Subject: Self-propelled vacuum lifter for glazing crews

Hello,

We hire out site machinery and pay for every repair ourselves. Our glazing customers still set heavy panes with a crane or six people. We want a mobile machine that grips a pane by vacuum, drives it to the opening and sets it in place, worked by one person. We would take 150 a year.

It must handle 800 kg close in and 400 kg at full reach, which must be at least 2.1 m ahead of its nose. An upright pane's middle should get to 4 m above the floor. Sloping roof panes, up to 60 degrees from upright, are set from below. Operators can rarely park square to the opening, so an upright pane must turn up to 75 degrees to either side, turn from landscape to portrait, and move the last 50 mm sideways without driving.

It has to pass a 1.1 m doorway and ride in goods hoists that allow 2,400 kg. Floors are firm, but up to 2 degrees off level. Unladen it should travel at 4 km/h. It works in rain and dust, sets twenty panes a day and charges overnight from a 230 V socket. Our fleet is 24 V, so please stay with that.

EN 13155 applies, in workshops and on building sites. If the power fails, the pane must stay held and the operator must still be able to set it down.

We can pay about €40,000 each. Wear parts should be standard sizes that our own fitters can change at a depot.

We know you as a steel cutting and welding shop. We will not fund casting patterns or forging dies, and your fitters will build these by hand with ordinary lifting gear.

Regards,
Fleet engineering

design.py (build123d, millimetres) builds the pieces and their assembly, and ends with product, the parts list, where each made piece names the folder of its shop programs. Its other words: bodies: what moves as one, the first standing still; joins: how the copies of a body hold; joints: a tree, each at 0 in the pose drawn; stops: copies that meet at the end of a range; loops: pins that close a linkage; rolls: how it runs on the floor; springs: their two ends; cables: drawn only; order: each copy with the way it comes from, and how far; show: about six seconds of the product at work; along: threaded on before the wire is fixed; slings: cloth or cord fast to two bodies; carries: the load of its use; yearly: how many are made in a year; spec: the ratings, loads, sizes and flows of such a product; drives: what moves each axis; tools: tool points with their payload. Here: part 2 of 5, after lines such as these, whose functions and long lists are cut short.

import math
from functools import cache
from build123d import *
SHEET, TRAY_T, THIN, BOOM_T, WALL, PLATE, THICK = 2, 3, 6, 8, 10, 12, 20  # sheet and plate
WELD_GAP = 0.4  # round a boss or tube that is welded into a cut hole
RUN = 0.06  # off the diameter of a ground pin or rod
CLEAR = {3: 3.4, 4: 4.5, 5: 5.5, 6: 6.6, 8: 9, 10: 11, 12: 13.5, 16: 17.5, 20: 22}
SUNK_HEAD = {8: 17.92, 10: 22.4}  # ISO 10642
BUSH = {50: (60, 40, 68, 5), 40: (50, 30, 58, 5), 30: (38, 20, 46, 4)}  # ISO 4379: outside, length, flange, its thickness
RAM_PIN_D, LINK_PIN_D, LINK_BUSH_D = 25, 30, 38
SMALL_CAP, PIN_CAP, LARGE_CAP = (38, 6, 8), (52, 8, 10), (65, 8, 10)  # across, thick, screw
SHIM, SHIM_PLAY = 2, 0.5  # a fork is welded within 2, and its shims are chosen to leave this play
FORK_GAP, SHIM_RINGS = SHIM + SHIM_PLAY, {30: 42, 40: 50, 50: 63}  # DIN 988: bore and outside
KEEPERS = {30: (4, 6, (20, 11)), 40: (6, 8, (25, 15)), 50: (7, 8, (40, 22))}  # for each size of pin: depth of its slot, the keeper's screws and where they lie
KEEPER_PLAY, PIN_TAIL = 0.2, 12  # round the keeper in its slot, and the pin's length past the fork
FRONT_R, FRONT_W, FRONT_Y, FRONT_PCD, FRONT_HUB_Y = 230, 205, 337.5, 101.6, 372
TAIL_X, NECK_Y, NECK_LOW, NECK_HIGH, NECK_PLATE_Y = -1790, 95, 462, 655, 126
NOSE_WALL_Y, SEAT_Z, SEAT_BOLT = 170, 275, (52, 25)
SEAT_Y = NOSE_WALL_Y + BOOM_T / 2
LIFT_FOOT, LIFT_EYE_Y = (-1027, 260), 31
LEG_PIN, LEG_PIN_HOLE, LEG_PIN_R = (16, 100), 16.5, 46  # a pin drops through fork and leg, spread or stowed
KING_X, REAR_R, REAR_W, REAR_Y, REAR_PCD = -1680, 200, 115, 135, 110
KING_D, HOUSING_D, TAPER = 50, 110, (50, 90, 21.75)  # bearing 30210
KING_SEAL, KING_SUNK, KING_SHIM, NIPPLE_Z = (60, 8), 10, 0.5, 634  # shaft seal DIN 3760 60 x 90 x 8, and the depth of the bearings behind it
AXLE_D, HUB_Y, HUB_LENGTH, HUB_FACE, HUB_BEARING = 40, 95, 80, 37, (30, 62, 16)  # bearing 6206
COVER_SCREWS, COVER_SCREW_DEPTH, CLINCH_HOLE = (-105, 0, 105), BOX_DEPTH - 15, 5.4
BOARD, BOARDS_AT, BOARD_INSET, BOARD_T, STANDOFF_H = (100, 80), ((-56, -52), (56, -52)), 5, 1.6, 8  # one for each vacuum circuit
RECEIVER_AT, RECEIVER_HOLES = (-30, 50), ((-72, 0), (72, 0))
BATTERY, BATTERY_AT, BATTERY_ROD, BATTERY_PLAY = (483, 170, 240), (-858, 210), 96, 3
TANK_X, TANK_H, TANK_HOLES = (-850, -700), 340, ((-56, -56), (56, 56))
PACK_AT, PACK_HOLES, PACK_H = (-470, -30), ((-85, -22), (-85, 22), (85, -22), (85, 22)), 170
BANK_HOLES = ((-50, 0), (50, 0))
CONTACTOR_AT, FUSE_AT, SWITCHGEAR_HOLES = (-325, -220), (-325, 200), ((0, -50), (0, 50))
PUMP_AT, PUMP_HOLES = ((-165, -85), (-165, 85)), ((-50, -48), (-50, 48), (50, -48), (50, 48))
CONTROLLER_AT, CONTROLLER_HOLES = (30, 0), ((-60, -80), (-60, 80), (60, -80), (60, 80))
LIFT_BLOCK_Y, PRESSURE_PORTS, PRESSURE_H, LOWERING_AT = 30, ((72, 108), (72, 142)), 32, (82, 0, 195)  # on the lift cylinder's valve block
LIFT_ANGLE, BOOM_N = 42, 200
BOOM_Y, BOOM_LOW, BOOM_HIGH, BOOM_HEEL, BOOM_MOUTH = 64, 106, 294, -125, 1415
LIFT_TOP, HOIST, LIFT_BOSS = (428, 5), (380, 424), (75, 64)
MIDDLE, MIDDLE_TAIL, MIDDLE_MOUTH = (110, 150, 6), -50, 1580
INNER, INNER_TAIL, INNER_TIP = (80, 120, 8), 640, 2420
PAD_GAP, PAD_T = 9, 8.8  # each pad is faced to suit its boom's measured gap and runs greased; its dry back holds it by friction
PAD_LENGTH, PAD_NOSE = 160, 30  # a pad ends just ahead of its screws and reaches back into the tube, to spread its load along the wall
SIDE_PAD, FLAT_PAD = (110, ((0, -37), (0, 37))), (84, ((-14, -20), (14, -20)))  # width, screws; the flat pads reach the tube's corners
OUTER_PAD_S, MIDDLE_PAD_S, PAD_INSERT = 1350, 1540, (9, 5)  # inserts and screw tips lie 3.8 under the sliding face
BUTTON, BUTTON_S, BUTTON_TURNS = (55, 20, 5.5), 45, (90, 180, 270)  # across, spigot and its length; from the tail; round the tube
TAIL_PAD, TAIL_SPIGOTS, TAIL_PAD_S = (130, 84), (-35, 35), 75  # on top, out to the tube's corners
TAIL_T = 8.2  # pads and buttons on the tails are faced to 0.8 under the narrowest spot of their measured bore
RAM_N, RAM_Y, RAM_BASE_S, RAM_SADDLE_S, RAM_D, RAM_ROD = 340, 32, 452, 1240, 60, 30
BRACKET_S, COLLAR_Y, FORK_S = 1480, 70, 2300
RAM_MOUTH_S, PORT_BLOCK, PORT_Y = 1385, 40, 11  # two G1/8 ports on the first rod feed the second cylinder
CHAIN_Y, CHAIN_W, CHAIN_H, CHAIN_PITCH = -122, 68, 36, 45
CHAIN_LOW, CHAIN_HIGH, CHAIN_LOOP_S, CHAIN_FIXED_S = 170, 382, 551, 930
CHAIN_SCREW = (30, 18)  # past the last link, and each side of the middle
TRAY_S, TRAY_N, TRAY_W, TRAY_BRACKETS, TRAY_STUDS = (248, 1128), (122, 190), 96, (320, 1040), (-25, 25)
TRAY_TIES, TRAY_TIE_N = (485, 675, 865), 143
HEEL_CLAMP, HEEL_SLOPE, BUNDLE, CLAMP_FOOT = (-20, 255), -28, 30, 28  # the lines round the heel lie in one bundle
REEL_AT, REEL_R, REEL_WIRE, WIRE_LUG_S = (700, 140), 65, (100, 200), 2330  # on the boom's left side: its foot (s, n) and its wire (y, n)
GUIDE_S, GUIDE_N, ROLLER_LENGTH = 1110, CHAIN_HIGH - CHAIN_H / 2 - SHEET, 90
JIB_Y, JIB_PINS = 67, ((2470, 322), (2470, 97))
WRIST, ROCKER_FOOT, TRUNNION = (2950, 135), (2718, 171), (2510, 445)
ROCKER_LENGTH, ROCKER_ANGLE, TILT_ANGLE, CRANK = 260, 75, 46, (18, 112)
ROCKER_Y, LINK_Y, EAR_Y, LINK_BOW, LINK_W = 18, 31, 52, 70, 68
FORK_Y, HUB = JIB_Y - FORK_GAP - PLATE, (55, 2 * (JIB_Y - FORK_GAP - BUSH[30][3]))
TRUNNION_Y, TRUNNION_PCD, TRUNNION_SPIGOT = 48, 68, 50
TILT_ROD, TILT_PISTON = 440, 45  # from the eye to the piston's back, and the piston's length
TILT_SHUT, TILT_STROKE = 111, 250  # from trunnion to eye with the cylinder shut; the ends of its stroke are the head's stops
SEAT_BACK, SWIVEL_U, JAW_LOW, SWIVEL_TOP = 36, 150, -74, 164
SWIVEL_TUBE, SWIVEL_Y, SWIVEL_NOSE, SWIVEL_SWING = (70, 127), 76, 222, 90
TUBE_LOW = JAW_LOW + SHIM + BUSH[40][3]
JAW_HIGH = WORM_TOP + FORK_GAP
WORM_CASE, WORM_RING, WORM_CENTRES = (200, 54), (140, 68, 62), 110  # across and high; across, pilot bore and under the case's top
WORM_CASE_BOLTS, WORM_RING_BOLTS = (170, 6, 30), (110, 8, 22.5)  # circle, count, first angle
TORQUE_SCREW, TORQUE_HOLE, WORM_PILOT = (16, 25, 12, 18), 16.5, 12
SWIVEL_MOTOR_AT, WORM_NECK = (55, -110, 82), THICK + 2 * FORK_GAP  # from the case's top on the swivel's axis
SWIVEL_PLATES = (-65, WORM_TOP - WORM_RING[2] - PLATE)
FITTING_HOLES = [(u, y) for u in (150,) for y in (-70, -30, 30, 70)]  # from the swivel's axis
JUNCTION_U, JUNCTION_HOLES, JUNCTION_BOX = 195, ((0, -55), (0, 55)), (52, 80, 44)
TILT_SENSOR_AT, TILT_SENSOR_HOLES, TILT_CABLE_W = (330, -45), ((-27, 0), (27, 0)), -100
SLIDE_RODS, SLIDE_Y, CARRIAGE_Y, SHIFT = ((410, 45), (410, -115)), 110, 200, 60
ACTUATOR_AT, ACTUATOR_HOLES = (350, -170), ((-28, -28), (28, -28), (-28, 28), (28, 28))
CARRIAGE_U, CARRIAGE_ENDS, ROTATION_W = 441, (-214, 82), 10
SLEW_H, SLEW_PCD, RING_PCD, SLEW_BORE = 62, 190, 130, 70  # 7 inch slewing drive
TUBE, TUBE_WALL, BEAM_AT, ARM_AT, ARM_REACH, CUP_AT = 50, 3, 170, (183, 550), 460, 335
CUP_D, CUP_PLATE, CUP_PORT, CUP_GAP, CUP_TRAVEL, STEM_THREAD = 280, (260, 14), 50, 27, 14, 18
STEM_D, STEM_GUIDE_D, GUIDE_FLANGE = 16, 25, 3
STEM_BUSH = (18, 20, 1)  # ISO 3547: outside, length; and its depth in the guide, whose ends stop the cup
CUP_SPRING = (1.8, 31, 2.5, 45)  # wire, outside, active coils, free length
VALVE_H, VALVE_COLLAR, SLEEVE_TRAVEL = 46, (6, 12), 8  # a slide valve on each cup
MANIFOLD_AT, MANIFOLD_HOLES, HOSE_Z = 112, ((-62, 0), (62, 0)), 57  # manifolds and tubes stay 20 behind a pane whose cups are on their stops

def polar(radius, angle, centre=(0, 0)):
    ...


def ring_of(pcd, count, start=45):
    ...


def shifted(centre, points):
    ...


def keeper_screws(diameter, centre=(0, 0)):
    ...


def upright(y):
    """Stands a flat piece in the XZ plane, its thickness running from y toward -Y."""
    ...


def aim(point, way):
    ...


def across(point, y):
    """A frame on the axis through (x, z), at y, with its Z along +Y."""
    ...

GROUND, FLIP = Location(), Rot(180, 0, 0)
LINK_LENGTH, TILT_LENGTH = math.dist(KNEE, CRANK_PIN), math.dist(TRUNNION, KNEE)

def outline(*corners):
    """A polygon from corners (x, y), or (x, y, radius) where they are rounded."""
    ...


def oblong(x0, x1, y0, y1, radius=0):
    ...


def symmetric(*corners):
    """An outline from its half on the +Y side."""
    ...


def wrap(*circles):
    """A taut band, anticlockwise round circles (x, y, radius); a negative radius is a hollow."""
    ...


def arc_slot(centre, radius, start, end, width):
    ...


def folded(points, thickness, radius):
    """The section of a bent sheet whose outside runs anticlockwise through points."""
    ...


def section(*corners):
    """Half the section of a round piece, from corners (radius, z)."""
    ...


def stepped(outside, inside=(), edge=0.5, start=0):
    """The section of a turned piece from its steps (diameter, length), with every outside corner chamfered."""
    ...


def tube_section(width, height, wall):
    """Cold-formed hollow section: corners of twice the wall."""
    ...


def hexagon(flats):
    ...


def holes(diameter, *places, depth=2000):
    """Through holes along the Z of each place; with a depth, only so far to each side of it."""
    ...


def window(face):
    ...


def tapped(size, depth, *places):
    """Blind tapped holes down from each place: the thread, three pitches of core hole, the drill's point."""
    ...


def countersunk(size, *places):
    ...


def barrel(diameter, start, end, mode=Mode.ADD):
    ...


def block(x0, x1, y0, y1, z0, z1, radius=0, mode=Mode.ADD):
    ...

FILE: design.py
def make_pivot_collar():
    with BuildPart() as collar:
        revolve(stepped([(80, BOOM_T), (150, PLATE)], [(50, BOOM_T + PLATE)], 1))
    return collar.part


def make_keeper_collar():
    plain = make_pivot_collar()
    with BuildPart() as collar:
        add(plain)
        holes(KEEPERS[50][1], *keeper_screws(50))
    return collar.part


def make_hoist_bar():
    with BuildPart() as bar:
        Cylinder(15, 2 * (BOOM_Y + BOOM_T + 6))
    return bar.part


def make_ram_lug():
    with BuildPart() as lug:
        extrude(wrap((-70, BOOM_HIGH - RAM_N, 0), (60, BOOM_HIGH - RAM_N, 0), (0, 0, 32)), BOOM_T)
        holes(RAM_PIN_D, (0, 0))
    return lug.part


def make_ram_saddle():
    with BuildPart() as saddle:
        extrude(oblong(-28, 28, BOOM_HIGH - RAM_N, -15), WALL)
        holes(RAM_D, (0, 0))
    return saddle.part


def make_tray_bracket():
    with BuildPart() as bracket:
        extrude(outline((-22, TRAY_W / 2 + 2), (-22, 4 - TRAY_W / 2, 8), (22, 4 - TRAY_W / 2, 8), (22, TRAY_W / 2 + 2)), THIN)
        holes(CLEAR[6] + 1.4, *[(0, y) for y in TRAY_STUDS])
    return bracket.part


def make_tray():
    half, (low, high) = TRAY_W / 2, TRAY_N
    with BuildPart() as tray:
        extrude(Plane.YZ.offset(TRAY_S[0]) * folded([(-half, high - low), (-half, 0), (half, 0), (half, high - low)], TRAY_T, 4), TRAY_S[1] - TRAY_S[0])
        holes(6, *[(s, y) for s in TRAY_BRACKETS for y in TRAY_STUDS])
        holes(8, *[aim((s, -half, TRAY_TIE_N - low), (0, 1, 0)) for s in TRAY_TIES], depth=5)  # for cable ties
    return tray.part


def make_chain_shelf():
    half = TRAY_W / 2 - TRAY_T
    with BuildPart() as shelf:
        extrude(oblong(TRAY_S[0], CHAIN_FIXED_S + 55, -half, half), TRAY_T)
        holes(5, *[(CHAIN_FIXED_S + CHAIN_SCREW[0], side * CHAIN_SCREW[1]) for side in (-1, 1)])
    return shelf.part


def make_chain_guide():
    half = CHAIN_W / 2 + 6
    with BuildPart() as guide:
        extrude(Plane.YZ.offset(GUIDE_S) * folded([(-half, 14), (-half, 0), (half, 0), (half, 14)], SHEET, SHEET), FORK_S + 60 - GUIDE_S)
        holes(CLEAR[5], *[(FORK_S + CHAIN_SCREW[0], side * CHAIN_SCREW[1]) for side in (-1, 1)])
    return guide.part


def make_guide_roller():
    with BuildPart() as roller:
        revolve(stepped([(2 * (GUIDE_N - RAM_N) - 0.2, ROLLER_LENGTH - 0.6)], [(12.2, ROLLER_LENGTH - 0.6)], 1))
    return roller.part


# ================================================================ sliding booms
def button_places(tube, tail):
    """Where the buttons sit on a tube's tail, each with its Z out of the wall."""
    return [Pos(tail + BUTTON_S, 0, 0) * Rot(turn, 0, 0) * Pos(0, 0, tube[turn % 180 == 0] / 2) for turn in BUTTON_TURNS]


def tail_pad_place(tube, tail):
    return Pos(tail + TAIL_PAD_S, 0, tube[1] / 2)


def spigot_holes(tube, tail):
    holes(BUTTON[1], *button_places(tube, tail), *[tail_pad_place(tube, tail) * Pos(s, 0) for s in TAIL_SPIGOTS], depth=10)


def pad_places(tube, s, turns):
    """Where the pads lie on a tube that slides through a mouth, each with its Z away from that tube."""
    return [Pos(s, 0, 0) * Rot(turn, 0, 0) * Pos(0, 0, tube[turn % 180 == 0] / 2 + PAD_GAP) for turn in turns]


def make_middle_boom():
    with BuildPart() as boom:
        extrude(Plane.YZ.offset(MIDDLE_TAIL) * tube_section(*MIDDLE), MIDDLE_MOUTH - MIDDLE_TAIL)
        spigot_holes(MIDDLE, MIDDLE_TAIL)
        for pad, turns in ((FLAT_PAD, (0, 180)), (SIDE_PAD, (90, 270))):
            holes(CLEAR[8], *[at * Pos(*p) for at in pad_places(INNER, MIDDLE_PAD_S, turns) for p in pad[1]], depth=10)
    return boom.part


def make_inner_boom():
    with BuildPart() as boom:
        extrude(Plane.YZ.offset(INNER_TAIL) * tube_section(*INNER), INNER_TIP - INNER_TAIL)
        spigot_holes(INNER, INNER_TAIL)
    return boom.part


def tube_window(tube, gap):
    width, height, wall = tube
    window(oblong(-width / 2 - gap, width / 2 + gap, BOOM_N - height / 2 - gap, BOOM_N + height / 2 + gap, 2 * wall))


def make_ram_bracket():
    with BuildPart() as bracket:
        extrude(oblong(-COLLAR_Y, COLLAR_Y, 88, RAM_N + 20, 4), THICK)
        extrude(outline((-COLLAR_Y, RAM_N), (COLLAR_Y, RAM_N), (COLLAR_Y, RAM_N + 38, 25), (-20, RAM_N + 38, 10), (-45, RAM_N + 20), (-COLLAR_Y, RAM_N + 20)), THICK)
        tube_window(MIDDLE, WELD_GAP / 2)
        holes(CLEAR[16], (-RAM_Y, RAM_N))
        holes(42, (RAM_Y, RAM_N))
        tapped(10, 17, aim((-COLLAR_Y, RAM_N, THICK / 2), (-1, 0, 0)))
    return bracket.part


def make_mouth_frame():
    with BuildPart() as frame:
        extrude(oblong(-COLLAR_Y, COLLAR_Y, 94, 292, 12), WALL)
        tube_window(MIDDLE, WELD_GAP / 2)
    return frame.part


def make_collar_cheek():
    with BuildPart() as cheek:
        extrude(oblong(BRACKET_S + THICK, MIDDLE_MOUTH - WALL, 98, 286), THIN)
        holes(CLEAR[8], *shifted((MIDDLE_PAD_S, BOOM_N), SIDE_PAD[1]))
    return cheek.part


def wear_pad(pad):
    with BuildPart() as part:
        block(PAD_NOSE - PAD_LENGTH, PAD_NOSE, -pad[0] / 2, pad[0] / 2, -PAD_T, 0, 5)
        holes(PAD_INSERT[0], *pad[1])
    return part.part


def make_side_pad():
    return wear_pad(SIDE_PAD)


def make_flat_pad():
    return wear_pad(FLAT_PAD)


def make_tail_button():
    across_face, spigot, length = BUTTON
    with BuildPart() as button:
        revolve(stepped([(spigot + 0.1, length), (across_face, TAIL_T)], edge=1, start=-length))
    return button.part


def make_tail_pad():
    (length, width), (_, spigot, depth) = TAIL_PAD, BUTTON
    with BuildPart() as pad:
        block(-length / 2, length / 2, -width / 2, width / 2, 0, TAIL_T, 5)
        with Locations(*[(s, 0, -depth) for s in TAIL_SPIGOTS]):
            Cylinder((spigot + 0.1) / 2, depth, align=(Align.CENTER, Align.CENTER, Align.MIN))
        chamfer(pad.edges().group_by(Axis.Z)[0], 0.8)
    return pad.part


def make_fork_back():
    with BuildPart() as back:
        extrude(oblong(-FORK_Y, FORK_Y, 112, RAM_N + 28), PLATE)
        tube_window(INNER, WELD_GAP / 2)
        holes(CLEAR[16], (RAM_Y, RAM_N))
    return back.part


def make_fork_end():
    with BuildPart() as end:
        extrude(oblong(-FORK_Y, FORK_Y, 112, 290), PLATE)
    return end.part


def make_fork_cheek():
    with BuildPart() as cheek:
        extrude(wrap((FORK_S, 108, 0), (2372, 84, 25), (*JIB_PINS[1], 42), (*JIB_PINS[0], 46), (FORK_S, RAM_N + 28, 0)), PLATE)
        holes(30, *JIB_PINS)
    return cheek.part


def make_guide_arm():
    with BuildPart() as arm:
        extrude(outline((0, -FORK_Y - PLATE - CHAIN_Y), (0, -42, 6), (60, -42, 6), (60, -FORK_Y - PLATE - CHAIN_Y)), WALL)
        holes(5, *[(CHAIN_SCREW[0], side * CHAIN_SCREW[1]) for side in (-1, 1)])
    return arm.part


def make_wire_lug():
    with BuildPart() as lug:
        root = FORK_Y + PLATE - REEL_WIRE[0]
        extrude(wrap((-18, root, 0), (18, root, 0), (0, 0, 12)), THIN)
        holes(8, (0, 0))
    return lug.part


# ================================================================ jib and tilt linkage
def make_jib_cheek():
    with BuildPart() as cheek:
        extrude(wrap((*JIB_PINS[1], 46), (2600, 12, -100), (*WRIST, 44), (2905, 552, -290), (*TRUNNION, 50), (*JIB_PINS[0], 46)), PLATE)
        holes(30, *JIB_PINS, ROCKER_FOOT, WRIST)
        holes(TRUNNION_SPIGOT, TRUNNION)
        holes(8, *shifted(TRUNNION, ring_of(TRUNNION_PCD, 4, 0)))
    return cheek.part


def make_jib_cheek_left():
    plain = make_jib_cheek()
    with BuildPart() as cheek:
        add(plain)
        holes(KEEPERS[30][1], *[p for pin_at in (*JIB_PINS, ROCKER_FOOT, WRIST) for p in keeper_screws(30, pin_at)])
    return cheek.part


def make_jib_web():
    with BuildPart() as web:
        extrude(oblong(2545, 2805, -JIB_Y, JIB_Y), WALL)
    return web.part


def make_trunnion_cap():
    spigot = JIB_Y + PLATE - TRUNNION_Y - BUSH[30][3] - 0.5
    with BuildPart() as cap:
        revolve(stepped([(TRUNNION_SPIGOT - 0.1, spigot), (90, WALL)], [(BUSH[30][0], spigot + WALL)], 1, -spigot))
        holes(CLEAR[8], *ring_of(TRUNNION_PCD, 4, 0))
    return cap.part


def make_pivot_hub():
    with BuildPart() as hub:
        revolve(stepped([HUB], [(BUSH[30][0], HUB[1])], 1, -HUB[1] / 2))
    return hub.part


def make_rocker():
    with BuildPart() as rocker:
        extrude(wrap((0, 0, 40), (ROCKER_LENGTH, 0, 32)), PLATE)
        holes(HUB[0] + WELD_GAP, (0, 0))
        holes(LINK_BUSH_D, (ROCKER_LENGTH, 0))
    return rocker.part


def make_tilt_link():
    radius = (LINK_LENGTH**2 / 4 + LINK_BOW**2) / (2 * LINK_BOW)
    half = math.degrees(math.asin(LINK_LENGTH / 2 / radius))
    with BuildPart() as link:
        extrude(arc_slot((LINK_LENGTH / 2, LINK_BOW - radius), radius, 90 - half, 90 + half, LINK_W), THICK)
        holes(LINK_PIN_D, (0, 0))
        holes(LINK_BUSH_D, (LINK_LENGTH, 0))
    return link.part


def make_tilt_link_left():
    plain = make_tilt_link()
    with BuildPart() as link:
        add(plain)
        tapped(KEEPERS[LINK_PIN_D][1], 12, *[Pos(*p) * FLIP for p in keeper_screws(LINK_PIN_D)])
    return link.part


def make_link_tie():
    with BuildPart() as tie:
        Cylinder(15, 2 * LINK_Y)
    return tie.part


# ================================================================ wrist
def make_seat_ear():
    front = SEAT_BACK + PLATE
    with BuildPart() as ear:
        extrude(wrap((-5, -85, 22), (front, JAW_LOW - 35, 0), (front, JAW_HIGH + THICK, 0), (*CRANK, 30), (0, 0, 42)), PLATE)
        holes(HUB[0] + WELD_GAP, (0, 0))
        holes(LINK_PIN_D, CRANK)
    return ear.part


def make_seat_ear_left():
    plain = make_seat_ear()
    with BuildPart() as ear:
        add(plain)
        holes(KEEPERS[LINK_PIN_D][1], *keeper_screws(LINK_PIN_D, CRANK))
    return ear.part


def make_seat_back():
    with BuildPart() as back:
        extrude(oblong(-EAR_Y, EAR_Y, JAW_LOW - 32, JAW_HIGH + 8), PLATE)
    return back.part


def make_upper_jaw():
    back, side = SEAT_BACK + PLATE - SWIVEL_U, EAR_Y + PLATE
    with BuildPart() as jaw:
        extrude(wrap((back, -side, 0), (0, 0, WORM_CASE[0] / 2), (back, side, 0)), THICK)
        holes(LIFT_BOSS[0] + WELD_GAP, (0, 0))
        holes(TORQUE_HOLE, *ring_of(*WORM_CASE_BOLTS))
    return jaw.part


def make_lower_jaw():
    back = SEAT_BACK + PLATE - SWIVEL_U
    with BuildPart() as jaw:
        extrude(wrap((back, -EAR_Y - PLATE, 0), (0, 0, 58), (back, EAR_Y + PLATE, 0)), THICK)
        holes(LIFT_BOSS[0] + WELD_GAP, (0, 0))
    return jaw.part


def make_swivel_boss():
    length = SWIVEL_TOP - JAW_HIGH
    with BuildPart() as boss:
        revolve(stepped([(LIFT_BOSS[0], length)], [(40, length)], 1))
    return boss.part


def make_swivel_tube():
    (outside, length), pilot = SWIVEL_TUBE, WORM_RING[1]
    body = SWIVEL_PLATES[1] + PLATE - 1 - TUBE_LOW
    with BuildPart() as tube:
        revolve(stepped([(outside, body), (pilot - RUN, WORM_PILOT), (pilot - 2, length - body - WORM_PILOT)], [(BUSH[40][0], length)], 1))
    return tube.part


def swivel_blank():
    with BuildPart() as plate:
        extrude(symmetric((-SWIVEL_Y, SWIVEL_Y, SWIVEL_Y - 0.1), (98, SWIVEL_Y, 30), (135, SLIDE_Y), (SWIVEL_NOSE, SLIDE_Y)), PLATE)
        holes(SWIVEL_TUBE[0] + WELD_GAP, (0, 0))
    return plate.part


def make_swivel_plate():
    blank = swivel_blank()
    with BuildPart() as plate:
        add(blank)
        holes(20, *ring_of(*WORM_RING_BOLTS))  # the drive's screws pass through
        holes(5, *FITTING_HOLES, *shifted((JUNCTION_U, 0), JUNCTION_HOLES))
    return plate.part


def make_drive_plate():
    blank = swivel_blank()
    with BuildPart() as plate:
        add(blank)
        holes(CLEAR[12], *ring_of(*WORM_RING_BOLTS))
    return plate.part


def slide_cheek(lower):
    top = SWIVEL_PLATES[1] + PLATE  # it swings under the drive
    with BuildPart() as cheek:
        extrude(wrap((295, -65, 12), *lower, (*SLIDE_RODS[1], 30), (436, -74, -18), (436, 4, -18), (*SLIDE_RODS[0], 30), (340, top + 30, -30), (295, top - 12, 12)), THICK)
        holes(BUSH[30][0], *SLIDE_RODS)
    return cheek.part


def make_slide_cheek():
    return slide_cheek([])


def make_anchor_cheek():
    cheek = slide_cheek([(*ACTUATOR_AT, 24)])
    with BuildPart() as anchor:
        add(cheek)
        holes(CLEAR[12], ACTUATOR_AT)
        holes(10, (TILT_SENSOR_AT[0], TILT_CABLE_W))
        tapped(5, 10, *[Pos(*p) * FLIP for p in shifted(TILT_SENSOR_AT, TILT_SENSOR_HOLES)])
    return anchor.part


def make_carriage_plate():
    with BuildPart() as plate:
        extrude(outline((-CARRIAGE_Y, -190), (CARRIAGE_Y, -190), (CARRIAGE_Y, 50), (80, 122, 30), (-80, 122, 30), (-CARRIAGE_Y, 50)), PLATE)
        holes(SLEW_BORE, (0, 0))
        holes(CLEAR[12], *ring_of(SLEW_PCD, 6, 0))
        holes(70, (-45, -145), (45, -145))
    return plate.part


def carriage_end(foot):
    front = CARRIAGE_U + PLATE
    with BuildPart() as end:
        extrude(outline((front, CARRIAGE_ENDS[0], 24), (front, CARRIAGE_ENDS[1], 32), (380, CARRIAGE_ENDS[1], 32), *foot), PLATE)
        holes(30, *SLIDE_RODS)
    return end.part


def make_carriage_end():
    return carriage_end([(380, CARRIAGE_ENDS[0], 24)])


def make_actuator_end():
    end = carriage_end([(380, -122, 8), (304, -122, 14), (304, CARRIAGE_ENDS[0], 14)])
    with BuildPart() as plate:
        add(end)
        holes(52, ACTUATOR_AT)
        holes(CLEAR[6], *shifted(ACTUATOR_AT, ACTUATOR_HOLES))
    return plate.part


# ================================================================ pins and caps
def pin(diameter, length, screw):
    """A ground pin about its middle, a little shorter than what its two caps clamp."""
    half = length / 2 - 0.1
    with BuildPart() as part:
        revolve(stepped([(diameter - RUN, 2 * half)], edge=1, start=-half))
        tapped(screw, 2 * screw + 1, (0, 0, half), Pos(0, 0, -half) * FLIP)
    return part.part


def pivot_pin(diameter, half, screw):
    """A ground pin about the middle of its fork. A keeper in its slot stops it from turning and sliding, whatever the fork's width; the cap on its other end stands clear."""
    start, end, flat = -half - FORK_GAP, half + PIN_TAIL, diameter / 2 - KEEPERS[diameter][0]
    with BuildPart() as part:
        revolve(stepped([(diameter - RUN, end - start)], edge=1, start=start))
        tapped(screw, 2 * screw + 1, Pos(0, 0, start) * FLIP)
        block(flat, diameter, -diameter, diameter, half - KEEPER_PLAY, half + THIN + KEEPER_PLAY, mode=Mode.SUBTRACT)
    return part.part


BOOM_PIN_Y, LIFT_PIN_Y, JIB_PIN_Y = BOOM_Y + BOOM_T + PLATE, NECK_Y, JIB_Y + PLATE
KNEE_PIN_Y, CRANK_PIN_Y, SLIDE_ROD_Y = LINK_Y + THICK, EAR_Y + PLATE, CARRIAGE_Y + PLATE
RAM_PIN_Y, SWIVEL_HALF = RAM_Y + BOOM_T, (SWIVEL_TOP - JAW_LOW + LIFT_BOSS[1]) / 2


def make_boom_pin():
    return pivot_pin(50, BOOM_PIN_Y, 10)


def make_lift_pin():
    return pivot_pin(40, LIFT_PIN_Y, 10)


def make_jib_pin():
    return pivot_pin(30, JIB_PIN_Y, 10)


def make_knee_pin():
    return pivot_pin(LINK_PIN_D, KNEE_PIN_Y, 8)


def make_crank_pin():
    return pivot_pin(LINK_PIN_D, CRANK_PIN_Y, 8)


def make_ram_pin():
    return pin(RAM_PIN_D, 2 * RAM_PIN_Y, 8)


def make_swivel_pin():
    return pivot_pin(40, SWIVEL_HALF, 10)


def make_slide_rod():
    return pin(30, 2 * SLIDE_ROD_Y, 8)


def keeper(diameter):
    """A plate that lies in a pin's slot, about the pin's axis."""
    depth, screw, (x, y) = KEEPERS[diameter]
    edge, rim = diameter / 2 - depth + KEEPER_PLAY, screw + 2
    with BuildPart() as plate:
        extrude(symmetric((edge, y + rim, 3), (x + rim, y + rim, rim)), THIN)
        holes(CLEAR[screw], *keeper_screws(diameter))
    return plate.part


def make_keeper_30():
    return keeper(30)


def make_keeper_40():
    return keeper(40)


def make_keeper_50():
    return keeper(50)


def cap(diameter, thickness, screw):
    with BuildPart() as part:
        revolve(stepped([(diameter, thickness)], edge=0.8))
        countersunk(screw, (0, 0, thickness))
    return part.part


def make_small_cap():
    return cap(*SMALL_CAP)


def make_pin_cap():
    return cap(*PIN_CAP)


def make_large_cap():
    return cap(*LARGE_CAP)


# ================================================================ cup frame
def frame_tube(length):
    with BuildPart() as tube:
        extrude(Plane.YZ * tube_section(TUBE, TUBE, TUBE_WALL), length)
    return tube.part


def make_frame_beam():
    return frame_tube(2 * ARM_AT[1] + TUBE)


def make_frame_post():
    length = 2 * BEAM_AT - TUBE
    tube = frame_tube(length)
    with BuildPart() as post:
        add(tube)
        holes(10, across((length / 2, 0), 0))  # drains the plating bath
    return post.part


def make_frame_arm():
    root = BEAM_AT + TUBE / 2
    tube = frame_tube(ARM_REACH - root)
    with BuildPart() as arm:
        add(tube)
        holes(STEM_GUIDE_D, (CUP_AT - root, 0))
    return arm.part


def make_beam_end():
    with BuildPart() as plate:
        extrude(outline((0, -55, 6), (TUBE + 14, -55, 6), (TUBE + 14, 20, 10), (TUBE, 70, 6), (0, 70, 6)), THIN)
        holes(12, (TUBE / 2, 0))  # drain for the plating bath
    return plate.part


def make_frame_hub():
    x, y = ARM_AT[0] - TUBE / 2, BEAM_AT - TUBE / 2
    with BuildPart() as hub:
        extrude(oblong(-x, x, -y, y, 10), PLATE)
        holes(SLEW_BORE, (0, 0))
        holes(CLEAR[12], *ring_of(RING_PCD, 6, 0))
        for side in (-1, 1):
            window(Pos(side * 115, 0) * oblong(-22, 22, -100, 100, 20))
        holes(5, *[p for side in (-1, 1) for p in shifted((0, side * MANIFOLD_AT), MANIFOLD_HOLES)])
    return hub.part


def make_stem_guide():
    length = TUBE + CUP_GAP - CUP_TRAVEL
    with BuildPart() as guide:
        revolve(stepped([(30, GUIDE_FLANGE), (STEM_GUIDE_D + 0.05, length)], [(STEM_BUSH[0], GUIDE_FLANGE + length)], start=-GUIDE_FLANGE))
    return guide.part


def make_cup_spring():
    wire, outside, _, _ = CUP_SPRING
    with BuildPart() as spring:
        revolve(section((outside / 2 - wire, 0), (outside / 2, 0), (outside / 2, CUP_GAP), (outside / 2 - wire, CUP_GAP)))
    return spring.part


def make_cup_plate():
    radius, thickness = CUP_PLATE[0] / 2, CUP_PLATE[1]
    with BuildPart() as plate:
        revolve(section((0, 0), (70, 0), (radius, 6), (radius, thickness), (20, thickness), (16, STEM_THREAD), (0, STEM_THREAD)))
        holes(12, (0, 0))
        holes(10, (CUP_PORT, 0))  # M10 x 1 port
    return plate.part


def seal_corners():
    """The seal's section from the plate's front face: rim, lip, and three ribs that bear on the pane."""
    plate, lip = CUP_PLATE[0] / 2, CUP_D / 2
    ribs = [c for r in (108, 90, 72) for c in ((r + 4, 4), (r + 2.5, 7), (r - 2.5, 7), (r - 4, 4))]
    return [(63, 0), (plate, 0), (plate, -6), (plate + 3, -6), (plate + 3.5, 2), (lip, 13), (lip - 2, 14), (plate - 3, 4), *ribs, (63.5, 4)]


def make_cup_seal():
    with BuildPart() as seal:
        revolve(section(*seal_corners()))
        with PolarLocations(90, 6):  # air ways across the ribs
            with Locations((0, 0, 6)):
                Box(50, 8, 4, mode=Mode.SUBTRACT)
    return seal.part


# ================================================================ standard parts
FLATS = {4: 7, 5: 8, 6: 10, 8: 13, 10: 16, 12: 18, 16: 24, 20: 30}


def shank(size, length):
    return [(0, -length), (size / 2 - 0.6 * min(1, size / 5), -length), (size / 2, 0.6 - length)]


def key_socket(flats, top, depth):
    extrude(Pos(0, 0, top) * hexagon(flats), -depth, mode=Mode.SUBTRACT)


def hexagon_head(size, height):
    corner = FLATS[size] / 2 / math.cos(math.radians(30))
    bevel = 0.8 * (corner - FLATS[size] / 2)
    extrude(hexagon(FLATS[size]), height)
    revolve(section((0, 0), (FLATS[size] / 2 - 0.1, 0), (corner + 0.1, bevel), (corner + 0.1, height - bevel), (FLATS[size] / 2 - 0.1, height), (0, height)), mode=Mode.INTERSECT)


@cache
def make_hex_bolt(size, length):  # ISO 4017
    with BuildPart() as bolt:
        hexagon_head(size, {8: 5.3, 10: 6.4, 12: 7.5, 16: 10, 20: 12.5}[size])
        revolve(section(*shank(size, length), (size / 2, 0), (0, 0)))
    return bolt.part


@cache
def make_cap_screw(size, length):  # ISO 4762
    head, key = {3: (5.5, 2.5), 4: (7, 3), 5: (8.5, 4), 6: (10, 5), 8: (13, 6), 10: (16, 8), 12: (18, 10)}[size]
    with BuildPart() as screw:
        revolve(section(*shank(size, length), (size / 2, 0), (head / 2, 0), (head / 2, 0.9 * size), (head / 2 - 0.09 * size, size), (0, size)))
        key_socket(key, size, 0.55 * size)
    return screw.part


@cache
def make_button_screw(size, length):  # ISO 7380
    head, height, key = {4: (7.6, 2.2, 2.5), 5: (9.5, 2.75, 3), 6: (10.5, 3.3, 4), 8: (14, 4.4, 5)}[size]
    with BuildPart() as screw:
        revolve(section(*shank(size, length), (size / 2, 0), (head / 2, 0), (head / 2, 0.35 * height), (0.3 * head, height, height), (0, height)))
        key_socket(key, height, 0.6 * height)
    return screw.part


@cache
def make_sunk_screw(size, length):  # ISO 10642
    with BuildPart() as screw:
        revolve(section(*shank(size, length), (size / 2, (size - SUNK_HEAD[size]) / 2), (SUNK_HEAD[size] / 2, 0), (0, 0)))
        key_socket({8: 5, 10: 6}[size], 0, 0.44 * size)
    return screw.part


@cache
def make_lock_nut(size):  # ISO 7040
    height, overall = {4: (3.2, 5), 5: (4.7, 6.2), 6: (5.2, 7), 8: (6.8, 9.2), 12: (10.8, 14.4), 16: (14.8, 19.6), 20: (18, 24)}[size]
    with BuildPart() as nut:
        hexagon_head(size, height)
        revolve(section((0, height), (0.47 * FLATS[size], height), (0.4 * FLATS[size], overall), (0, overall)))
        holes(size, (0, 0))
    return nut.part


def make_stud(size, length):  # self-clinching, z = 0 at the sheet's far face
    with BuildPart() as stud:
        revolve(section((0, 0), (size / 2, 0), (size / 2, length - 0.5), (size / 2 - 0.5, length), (0, length)))
    return stud.part


def make_clinch_nut():  # M4
    with BuildPart() as nut:
        revolve(section((2, -0.9), (CLINCH_HOLE / 2, -0.9), (CLINCH_HOLE / 2, 0), (3.95, 0), (3.95, 2), (2, 2)))
    return nut.part


def make_dowel(diameter, length):  # ISO 2338
    with BuildPart() as dowel:
        revolve(stepped([(diameter, length)], edge=diameter / 10))
    return dowel.part


def make_shim_ring(bore):  # DIN 988
    with BuildPart() as ring:
        revolve(section((bore / 2, 0), (SHIM_RINGS[bore] / 2, 0), (SHIM_RINGS[bore] / 2, SHIM), (bore / 2, SHIM)))
    return ring.part


def make_leg_pin():  # z = 0 under the head
    radius, length = (LEG_PIN[0] - RUN) / 2, LEG_PIN[1]
    with BuildPart() as pin:
        revolve(section((0, -length), (radius - 2, -length), (radius, 5 - length), (radius, 0), (11, 0), (11, 8), (15, 10), (15, 17, 3), (0, 17)))
    return pin.part


def make_hose_clamp():  # DIN 3016, about its screw, the bundle running along X
    middle = BUNDLE / 2 + 2
    with BuildPart() as clamp:
        barrel(BUNDLE + 4, (-10, CLAMP_FOOT, middle), (10, CLAMP_FOOT, middle))
        block(-10, 10, -9, CLAMP_FOOT, 0, 2)
        barrel(BUNDLE, (-10, CLAMP_FOOT, middle), (10, CLAMP_FOOT, middle), Mode.SUBTRACT)
        holes(CLEAR[6], (0, 0))
    return clamp.part


def make_pad_insert():
    outside, length = PAD_INSERT
    with BuildPart() as insert:
        revolve(section((4, 0), (outside / 2, 0), (outside / 2, -length), (4, -length)))
    return insert.part


def make_jam_nut():  # ISO 4035 M20
    with BuildPart() as nut:
        hexagon_head(20, 10)
        holes(20, (0, 0))
    return nut.part


def make_threaded_rod(size, length):
    with BuildPart() as rod:
        revolve(section(*shank(size, length), (size / 2, 0), (0, 0)))
    return rod.part


def make_shoulder_screw(diameter, length, thread, thread_length):  # ISO 7379, z = 0 at the shoulder
    head = 0.7 * diameter
    with BuildPart() as screw:
        revolve(stepped([(thread, thread_length), (diameter - 0.05, length), (1.5 * diameter, head)], edge=0.4, start=-thread_length))
        key_socket(diameter / 2, length + head, head / 2)
    return screw.part


def make_ring_nut(thread, outside, height):
    with BuildPart() as nut:
        revolve(stepped([(outside, height)], [(thread, height)]))
        with PolarLocations(outside / 2, 4):
            Box(outside / 12, outside / 8, 3 * height, mode=Mode.SUBTRACT)
    return nut.part


def make_standoff():
    with BuildPart() as standoff:
        revolve(section((1.5, 0), (2.1, 0), (2.1, STANDOFF_H), (1.5, STANDOFF_H)))
    return standoff.part


def make_clamp_lever(size, length, reach):
    with BuildPart() as lever:
        revolve(section(*shank(size, length), (size / 2, 0), (9.5, 0), (9.5, 14), (11, 14), (11, 34, 3), (0, 34)))
        barrel(13, (0, 0, 24), (0, reach, 48))
    return lever.part


def make_flanged_bush(bore):  # ISO 4379, z = 0 under the flange
    outside, length, rim, thickness = BUSH[bore]
    with BuildPart() as bush:
        revolve(stepped([(outside + 0.04, length - thickness), (rim, thickness)], [(bore, length)], start=thickness - length))
    return bush.part


def make_plain_bush(length):  # ISO 4379
    with BuildPart() as bush:
        revolve(stepped([(LINK_BUSH_D + 0.04, length)], [(LINK_PIN_D, length)]))
    return bush.part


def make_stem_bush():  # ISO 3547
    outside, length, _ = STEM_BUSH
    with BuildPart() as bush:
        revolve(stepped([(outside + 0.04, length)], [(STEM_D, length)], 0.2))
    return bush.part


def make_bearing_inner():
    bore, _, width = HUB_BEARING
    with BuildPart() as ring:
        revolve(stepped([(40.2, width)], [(bore, width)]))
        revolve(section((18, 4), (21, 4), (21, width - 4), (18, width - 4)), mode=Mode.SUBTRACT)  # raceway
    return ring.part


def make_bearing_outer():
    _, outside, width = HUB_BEARING
    with BuildPart() as ring:
        revolve(section((20.15, 0.4), (26, 0.4), (26, 0), (outside / 2, 0, 1), (outside / 2, width, 1), (26, width), (26, width - 0.4), (20.15, width - 0.4),
                        (20.15, width - 4.02), (18.02, width - 4.02), (18.02, 4.02), (20.15, 4.02)))
    return ring.part


def make_taper_cone():
    with BuildPart() as cone:
        revolve(section((TAPER[0] / 2, 0, 1), (34, 0), (34, 2), (42.5, 3), (37.5, 20), (TAPER[0] / 2, 20, 1)))
    return cone.part


def make_taper_cup():
    _, outside, width = TAPER
    with BuildPart() as cup:
        revolve(section((42.05, 4.75), (outside / 2, 4.75), (outside / 2, width, 1), (37.05, width)))
    return cup.part

def make_kingpin_seal():  # DIN 3760, its lip at the back
    (shaft, width), outside = KING_SEAL, TAPER[1] / 2
    with BuildPart() as seal:
        revolve(section((shaft / 2 + 1, 0), (outside, 0), (outside, width), (outside - 2, width), (outside - 2, 2), (shaft / 2 + 3, 2), (shaft / 2 + 3, width - 1),
                        (shaft / 2 + 1, width - 1), (shaft / 2 - 0.3, width - 2.5), (shaft / 2 + 1, 3)))
    return seal.part


def make_grease_nipple():  # DIN 71412 A
    with BuildPart() as nipple:
        extrude(hexagon(7), 3)
        revolve(section(*shank(6, 5.5), (3, 0), (3, 3), (2.4, 5), (3.25, 8, 3), (2, 10.5), (0, 10.5)))
    return nipple.part


# ================================================================ wheels and axle
def tyre(radius, width, seat, lip, shoulder):
    """A tyre about its middle plane, on a rim of radius seat with flanges of radius lip."""
    half = width / 2
    side = [(seat, half - 18), (lip, half - 18), (lip, half - 12), ((lip + radius) / 2 - 8, half + 1, 40), (radius, half - 3, shoulder)]
    revolve(section(*[(r, -z, *rest) for r, z, *rest in side], *reversed(side)))


def rim(width, seat, lip, disc, pcd, centre):
    """A pressed steel wheel about its middle plane, with the inner face of its disc at z = disc."""
    half = width / 2 - 18
    revolve(section((seat, -half), (lip, -half), (lip, -half - 8, 2), (seat - 4, -half - 5, 4), (seat - 4, disc + 10), (seat - 30, disc), (centre / 2, disc), (centre / 2, disc + 5),
                    (seat - 31, disc + 5, 10), (seat - 8, disc + 16, 10), (seat - 5, half + 5, 4), (lip, half + 8, 2), (lip, half), (seat, half)))
    holes(CLEAR[12], *ring_of(pcd, 4))


def make_front_tyre():
    with BuildPart() as part:
        tyre(FRONT_R, FRONT_W, 127, 140, 32)
        for z in (-42, 0, 42):
            revolve(section((FRONT_R - 5, z - 3), (FRONT_R + 1, z - 4), (FRONT_R + 1, z + 4), (FRONT_R - 5, z + 3)), mode=Mode.SUBTRACT)
        for side in (-1, 1):
            with PolarLocations(FRONT_R, 40, 4.5 + 2 * side):
                with Locations(Pos(0, 0, side * 82)):
                    Box(20, 7, 56, mode=Mode.SUBTRACT)
    return part.part


def make_front_rim():
    with BuildPart() as part:
        rim(FRONT_W, 127, 140, FRONT_HUB_Y - FRONT_Y, FRONT_PCD, 68)
        barrel(10, (*polar(118, -30), 62), (*polar(102, -30), 84))  # valve
    return part.part


def make_rear_tyre():
    with BuildPart() as part:
        tyre(REAR_R, REAR_W, 116, 133, 22)
        for z in (-16, 16):
            revolve(section((REAR_R - 6, z - 3), (REAR_R + 1, z - 4), (REAR_R + 1, z + 4), (REAR_R - 6, z + 3)), mode=Mode.SUBTRACT)
    return part.part


def make_rear_rim():
    with BuildPart() as part:
        rim(REAR_W, 116, 133, HUB_Y + HUB_FACE - REAR_Y, REAR_PCD, 80.5)
        holes(16, polar(98, 135))  # valve hole
    return part.part


def make_transaxle():
    """About the axle's middle: tubes, differential, gear case, and the motor with its brake behind them."""
    motor, seat = (-170, 75), SEAT_Z - FRONT_R
    with BuildPart() as axle:
        barrel(70, (0, -335, 0), (0, 335, 0))
        barrel(170, (0, -125, 0), (0, -20, 0))
        barrel(120, (0, -20, 0), (0, 25, 0))
        extrude(upright(-45) * wrap((0, 0, 95), (*motor, 82)), 60)
        barrel(145, (motor[0], -45, motor[1]), (motor[0], 115, motor[1]))
        barrel(120, (motor[0], 115, motor[1]), (motor[0], 160, motor[1]))
        block(-150, -72, 60, 150, 110, 150, 5)  # terminal box
        for side in (-1, 1):
            barrel(90, (0, side * 300, 0), (0, side * 345, 0))
            block(-66, 66, side * SEAT_Y - 40, side * SEAT_Y + 40, seat - 13, seat, 8)
            block(-30, 30, side * SEAT_Y - 40, side * SEAT_Y + 40, 0, seat - 13)
            holes(CLEAR[12], *[(i * SEAT_BOLT[0], side * SEAT_Y + j * SEAT_BOLT[1], seat) for i in (-1, 1) for j in (-1, 1)], depth=15)
            barrel(35.1, (0, side * 60, 0), (0, side * 345, 0), Mode.SUBTRACT)
    return axle.part


def make_half_shaft():
    with BuildPart() as shaft:
        revolve(stepped([(35, FRONT_HUB_Y - 61 - 26.5), (60, 12.5), (135, 14), (67, 40)], edge=1, start=61 - FRONT_HUB_Y))
        holes(12, *ring_of(FRONT_PCD, 4))
    return shaft.part


# ================================================================ cylinders, each along Z
def eye(z, outside, bore, half):
    barrel(outside, (0, -half, z), (0, half, z))
    barrel(bore, (0, -half, z), (0, half, z), Mode.SUBTRACT)


def make_lift_barrel():
    with BuildPart() as part:
        revolve(section((0, 45), (52, 45), (52, 705), (56, 705), (56, 750), (50, 756), (22.55, 756), (22.55, 690), (45, 690), (45, 58), (0, 58)))
        block(-28, 28, -28, 28, 22, 45)
        eye(0, 80, 40, LIFT_EYE_Y - SHIM)
        block(46, 92, -LIFT_BLOCK_Y, LIFT_BLOCK_Y, 90, 160, 3)  # counterbalance valve
        barrel(16, (*LOWERING_AT[:2], 160), LOWERING_AT)  # lowering valve
        holes(10, *[across(port, LIFT_BLOCK_Y) for port in PRESSURE_PORTS], depth=10)  # to the piston's and the rod's side
        block(48, 74, -12, 12, 655, 680, 3)
        barrel(14, (64, 0, 160), (64, 0, 655))
    return part.part


def make_lift_rod():
    with BuildPart() as part:
        revolve(stepped([(89.9, 50), (45, 675)], start=-755))
        eye(0, 76, 40, LIFT_EYE_Y - SHIM)
    return part.part


def make_first_barrel():
    length = RAM_MOUTH_S - RAM_BASE_S
    with BuildPart() as part:
        revolve(section((0, 34), (RAM_D / 2, 34), (RAM_D / 2, length - 3), (26, length), (15.05, length), (15.05, length - 50), (25, length - 50), (25, 120), (0, 120)))
        block(-18, 18, -20, 20, 14, 34)
        eye(0, 50, RAM_PIN_D, RAM_Y - 0.5)
        block(-82, -27, -22, 22, 190, 260, 3)  # holding valve
        barrel(10, (-38, 0, 260), (-38, 0, length - 70))
        block(-45, -27, -8, 8, length - 75, length - 55, 2)
    return part.part


def make_first_rod():
    with BuildPart() as part:
        revolve(stepped([(49.9, 40), (RAM_ROD, 805), (16, 42)], start=-845))
        block(-PORT_BLOCK / 2, PORT_BLOCK / 2, -2 * PORT_Y, 2 * PORT_Y, -PORT_BLOCK, 0, 3)
        for side in (-1, 1):
            extrude(aim((-PORT_BLOCK / 2, side * PORT_Y, -PORT_BLOCK / 2), (-1, 0, 0)) * hexagon(14), 5)  # hose ends
    return part.part


def make_second_barrel():
    with BuildPart() as part:
        revolve(section((0, -840), (RAM_D / 2, -840), (RAM_D / 2, 0), (20, 0), (20, 32), (15.05, 32), (15.05, -40), (25, -40), (25, -825), (0, -825)))
        block(-70, -27, -20, 20, -120, -60, 3)  # holding valve
        barrel(10, (-38, 0, -800), (-38, 0, -120))
        block(-45, -27, -8, 8, -815, -795, 2)
    return part.part


def make_second_rod():
    with BuildPart() as part:
        revolve(stepped([(49.9, 40), (RAM_ROD, 910), (16, 34)], start=-950))
    return part.part


def make_tilt_barrel():
    bottom = TILT_SHUT - TILT_ROD
    gland = bottom + TILT_PISTON + TILT_STROKE
    with BuildPart() as part:
        revolve(section((0, -365), (41, -365), (45, -361), (45, 46), (41, 50), (0, 50)))
        block(-TRUNNION_Y, TRUNNION_Y, -TRUNNION_Y, TRUNNION_Y, -24, 24, 12)
        barrel(30 - RUN, (0, 1 - JIB_Y, 0), (0, JIB_Y - 1, 0))
        block(-76, -42, -26, 26, -170, -100, 3)  # holding valves
        block(-70, -42, -10, 10, -352, -332, 2)
        revolve(section((0, bottom), (40, bottom), (40, gland), (17.55, gland), (17.55, 51), (0, 51)), mode=Mode.SUBTRACT)
    return part.part


def make_tilt_rod():
    with BuildPart() as part:
        revolve(stepped([(79.9, TILT_PISTON), (35, 341), (32, 34)], start=-TILT_ROD))
        eye(0, 60, LINK_PIN_D, ROCKER_Y - 1.5)
    return part.part


# ================================================================ drives of the head
def make_swivel_housing():
    """Down from the face that carries the torque screws; the worm lies across in front, and a bevel pair turns its shaft upward."""
    (outside, height), (ring, bore, _), (_, motor_y, _) = WORM_CASE, WORM_RING, SWIVEL_MOTOR_AT
    with BuildPart() as part:
        revolve(stepped([(outside, height)], [(ring + 0.2, height - 12), (bore + 4, 12)], 2, -height))
        barrel(height - 2, (WORM_CENTRES, motor_y, -height / 2), (WORM_CENTRES, 75, -height / 2))
        block(82, WORM_CENTRES, -55, 55, 4 - height, -4)
        block(WORM_CENTRES - 30, WORM_CENTRES + 30, motor_y - 32, motor_y + 32, -height, WORM_NECK, 14)
        holes(12, *ring_of(*WORM_CASE_BOLTS), depth=24)
    return part.part


def make_swivel_gearbox():
    u, y, top = SWIVEL_MOTOR_AT
    with BuildPart() as part:
        extrude(upright(y + 34) * outline((u - 35, WORM_NECK, 6), (WORM_CENTRES + 20, WORM_NECK), (WORM_CENTRES + 20, 48, 14), (u + 40, top, 10), (u - 35, top, 6)), 68)
    return part.part


def make_swivel_motor():
    with BuildPart() as part:
        revolve(stepped([(66, 14), (58, 132)], edge=3))
    return part.part


def make_swivel_ring():
    outside, bore, drop = WORM_RING
    with BuildPart() as part:
        revolve(stepped([(outside, drop - 12.1)], [(bore, drop - 12.1)], 1))
        holes(12, *ring_of(*WORM_RING_BOLTS), depth=32)
    return part.part


def make_shift_actuator():
    """Along Z from its mounting face; the gear case and the motor lie behind that face."""
    with BuildPart() as part:
        block(-37, 37, -120, 37, -52, 0, 10)
        barrel(50, (0, 0, 0), (0, 0, 240))
        barrel(25.1, (0, 0, 5), (0, 0, 240), Mode.SUBTRACT)
        holes(6, *ACTUATOR_HOLES, depth=14)
    return part.part


def make_shift_motor():
    with BuildPart() as part:
        revolve(stepped([(54, 60)], edge=4))
    return part.part


def make_shift_rod():
    with BuildPart() as part:
        revolve(stepped([(25, 240), (12, 36)], start=-240))
    return part.part


def make_slew_housing():
    worm, height = -118, 28
    with BuildPart() as part:
        revolve(stepped([(226, SLEW_H - 8)], [(SLEW_BORE, 12), (160.2, SLEW_H - 20)], 2))
        barrel(54, (-105, worm, height), (105, worm, height))
        barrel(55, (105, worm, height), (300, worm, height))
        block(-70, 70, worm, -84, 4, 50)
        holes(12, *ring_of(SLEW_PCD, 6, 0), depth=24)
    return part.part


def make_slew_ring():
    with BuildPart() as part:
        revolve(stepped([(160, SLEW_H - 12.1)], [(SLEW_BORE, SLEW_H - 12.1)], 1, 12.1 - SLEW_H))
        holes(12, *ring_of(RING_PCD, 6, 0), depth=24)
    return part.part


def make_energy_chain():
    """In the boom's plane: the lower run from its fixed end, the loop, and the upper run to the jib."""
    radius, half, cheek = (CHAIN_HIGH - CHAIN_LOW) / 2, CHAIN_H / 2, 5
    lower, loop = CHAIN_FIXED_S - CHAIN_LOOP_S, math.pi * radius
    centre = Pos(CHAIN_LOOP_S, CHAIN_LOW + radius)

    def link(run):
        turn = min(max(run - lower, 0), loop)
        return centre * Rot(0, 0, -math.degrees(turn / radius)) * Pos(lower + turn - run, -radius)

    def band(r):
        return outline((CHAIN_FIXED_S, CHAIN_LOW + radius - r), (CHAIN_LOOP_S - r, CHAIN_LOW + radius - r, r), (CHAIN_LOOP_S - r, CHAIN_LOW + radius + r, r), (FORK_S, CHAIN_LOW + radius + r),
                       (FORK_S, CHAIN_LOW + radius), (CHAIN_FIXED_S, CHAIN_LOW + radius))

    runs = [CHAIN_PITCH * (k + 0.5) for k in range(int((lower + loop + FORK_S - CHAIN_LOOP_S) // CHAIN_PITCH))]
    eyes = [link(run) * Face(Wire.make_circle(6)) for run in runs]
    gaps = [link(run + CHAIN_PITCH / 2) * oblong(-2, 2, -half - 3, 8 - half) for run in runs[:-1]]
    side = band(radius + half).cut(band(radius - half), *eyes, *gaps).face()
    solids = [Solid.extrude(Pos(0, 0, z) * side, (0, 0, cheek)) for z in (-CHAIN_W / 2, CHAIN_W / 2 - cheek)]
    solids += [Solid.extrude(link(run) * Pos(0, 0, cheek - CHAIN_W / 2) * oblong(-9, 9, y - 1.5, y + 1.5), (0, 0, CHAIN_W - 2 * cheek)) for run in runs for y in (2.5 - half, half - 2.5)]
    for end, low in ((CHAIN_FIXED_S, CHAIN_LOW - half), (FORK_S, CHAIN_HIGH - half)):
        bracket = oblong(-4, 50, -CHAIN_W / 2, CHAIN_W / 2).cut(*[Pos(CHAIN_SCREW[0], y) * Face(Wire.make_circle(CLEAR[5] / 2)) for y in (-CHAIN_SCREW[1], CHAIN_SCREW[1])]).face()
        solids.append(Solid.extrude(Pos(end, low) * Rot(-90, 0, 0) * bracket, (0, 3, 0)))
    with BuildPart() as chain:
        add(solids)
    return chain.part


# ================================================================ power and vacuum, each standing on z = 0
def make_battery():
    length, width, height = BATTERY
    with BuildPart() as part:
        block(-length / 2, length / 2, -width / 2, width / 2, 0, height, 8)
        for x in (-200, 200):
            barrel(22, (x, 0, height), (x, 0, height + 16))
    return part.part


def make_power_pack():
    with BuildPart() as part:
        block(-100, 100, -38, 38, 0, 8, 5)
        block(-65, 65, -40, 40, 8, PACK_H)
        barrel(128, (0, -40, 105), (0, -250, 105))
        barrel(50, (0, -110, 190), (0, -190, 190))  # start relay
        block(-15, 15, -170, -130, 160, 180)
        extrude(upright(330) * oblong(-92, 92, 14, 196, 20), 290)
        barrel(46, (0, 270, 196), (0, 270, 222))  # filler and breather
        holes(CLEAR[8], *PACK_HOLES, depth=9)
        holes(8, *[(x, y, PACK_H) for x, y in BANK_HOLES], depth=18)
    return part.part


def make_valve_bank():
    with BuildPart() as part:
        block(-62, 62, -38, 38, 0, 10, 3)
        block(-38, 38, -38, 38, 10, 154, 3)
        for z in (52, 92, 132):
            barrel(36, (0, -92, z), (0, 92, z))
        barrel(36, (0, 0, 154), (0, 0, 204))  # proportional flow valve
        holes(CLEAR[8], *BANK_HOLES)
    return part.part


def make_contactor():
    with BuildPart() as part:
        block(-18, 18, -60, 60, 0, 4, 4)
        block(-26, 26, -36, 36, 4, 92, 6)
        for y in (-20, 20):
            barrel(10, (0, y, 92), (0, y, 112))
        holes(CLEAR[6], *SWITCHGEAR_HOLES)
    return part.part


def make_fuse_holder():
    with BuildPart() as part:
        block(-18, 18, -60, 60, 0, 4, 4)
        block(-18, 18, -40, 40, 4, 36, 4)
        for y in (-30, 30):
            barrel(10, (0, y, 36), (0, y, 54))
        holes(CLEAR[6], *SWITCHGEAR_HOLES)
    return part.part


def make_traction_controller():
    with BuildPart() as part:
        block(-70, 70, -90, 90, 0, 8, 6)
        block(-66, 66, -68, 68, 8, 55, 10)
        for y in (-50, -25, 0, 25, 50):
            barrel(14, (-45, y, 55), (-45, y, 70))
        block(10, 40, -35, 35, 55, 68, 4)
        holes(CLEAR[6], *CONTROLLER_HOLES)
    return part.part


def make_vacuum_pump():
    with BuildPart() as part:
        block(-60, 60, -56, 56, 0, 6, 6)
        block(-50, 50, -22, 22, 6, 25)
        barrel(72, (-30, 0, 50), (85, 0, 50))
        block(-88, -30, -36, 36, 14, 104, 10)
        barrel(12, (-60, 0, 104), (-60, 0, 118))
        holes(CLEAR[5], *PUMP_HOLES)
    return part.part


def make_vacuum_tank():
    with BuildPart() as part:
        block(-68, 68, -68, 68, 0, THIN, 8)
        revolve(section((0, THIN), (60, THIN), (60, TANK_H - 12, 40), (12, TANK_H - 12), (12, TANK_H), (0, TANK_H)))
        revolve(section((0, 9), (58, 9), (58, TANK_H - 14, 38), (6.58, TANK_H - 14), (6.58, TANK_H), (0, TANK_H)), mode=Mode.SUBTRACT)  # G1/4 port
        holes(CLEAR[8], *TANK_HOLES)
    return part.part


def make_vacuum_valve():
    with BuildPart() as part:
        barrel(13.16, (0, 0, -10), (0, 0, 0))
        block(-30, 30, -22, 22, 0, 40, 3)
        block(-26, 4, -15, 15, 40, 78, 3)  # grip and release solenoids
        for y in (-11, 11):
            barrel(18, (17, y, 40), (17, y, 70))  # a sensor on the tank's side and one on the cups'
    return part.part


def make_vacuum_filter():
    with BuildPart() as part:
        block(-12, 12, -28, 28, 0, 4, 3)
        block(-14, 14, -13, 13, 4, 62, 3)
        barrel(40, (-14, 0, 50), (-28, 0, 50))  # gauge, facing the operator
        revolve(stepped([(24, 78)], edge=3, start=62))
        holes(CLEAR[5], (0, -20), (0, 20))
    return part.part


def make_manifold():
    with BuildPart() as part:
        block(-72, 72, -12, 12, 0, 5, 3)
        block(-50, 50, -18, 18, 5, HOSE_Z + 7 - PLATE, 3)
        holes(CLEAR[5], *MANIFOLD_HOLES)
    return part.part


def make_cup_valve():
    low, high = VALVE_COLLAR
    with BuildPart() as part:
        revolve(stepped([(10, 8), (14, VALVE_H)], [(5, VALVE_H - 1), (10, 9)], 0.3, -8))
        for z, height in ((0, low), (VALVE_H - high, high)):
            extrude(Pos(0, 0, z) * hexagon(17).cut(Face(Wire.make_circle(6))).face(), height)
    return part.part


def make_valve_sleeve():
    length = VALVE_H - sum(VALVE_COLLAR) - SLEEVE_TRAVEL
    with BuildPart() as part:
        revolve(stepped([(26, 4), (22, length - 8), (26, 4)], [(14.1, length)], 0.8))
    return part.part


def make_cup_elbow():
    with BuildPart() as part:
        barrel(10, (0, 0, -8), (0, 0, 0))
        extrude(hexagon(14), 4)
        block(-6.5, 6.5, -6.5, 6.5, 4, 17, 2)
        barrel(11.5, (0, 0, 10), (20, 0, 10))
        barrel(5, (0, 0, -8), (0, 0, 10), Mode.SUBTRACT)
        barrel(8, (-3.5, 0, 10), (20, 0, 10), Mode.SUBTRACT)
    return part.part


# ================================================================ controls
def make_receiver():
    with BuildPart() as part:
        block(-80, 80, -15, 15, 0, 4, 4)
        block(-62, 62, -42, 42, 0, 50, 6)
        holes(CLEAR[4], *RECEIVER_HOLES)
    return part.part


def make_transmitter():  # parked on the charger box by its magnet
    with BuildPart() as part:
        block(-95, 95, -55, 55, 0, 50, 20)
        fillet(part.edges().group_by(Axis.Z)[-1], 8)
        for u in (-65, -39, -13, 13, 39, 65):
            block(u - 6, u + 6, 8, 28, 50, 74, 4)  # a lever for each axis
        for u, key in ((-62, 16), (-15, 16), (15, 16), (58, 32)):
            barrel(key, (u, -25, 50), (u, -25, 50 + key / 2))  # grip, two release keys, stop
    return part.part
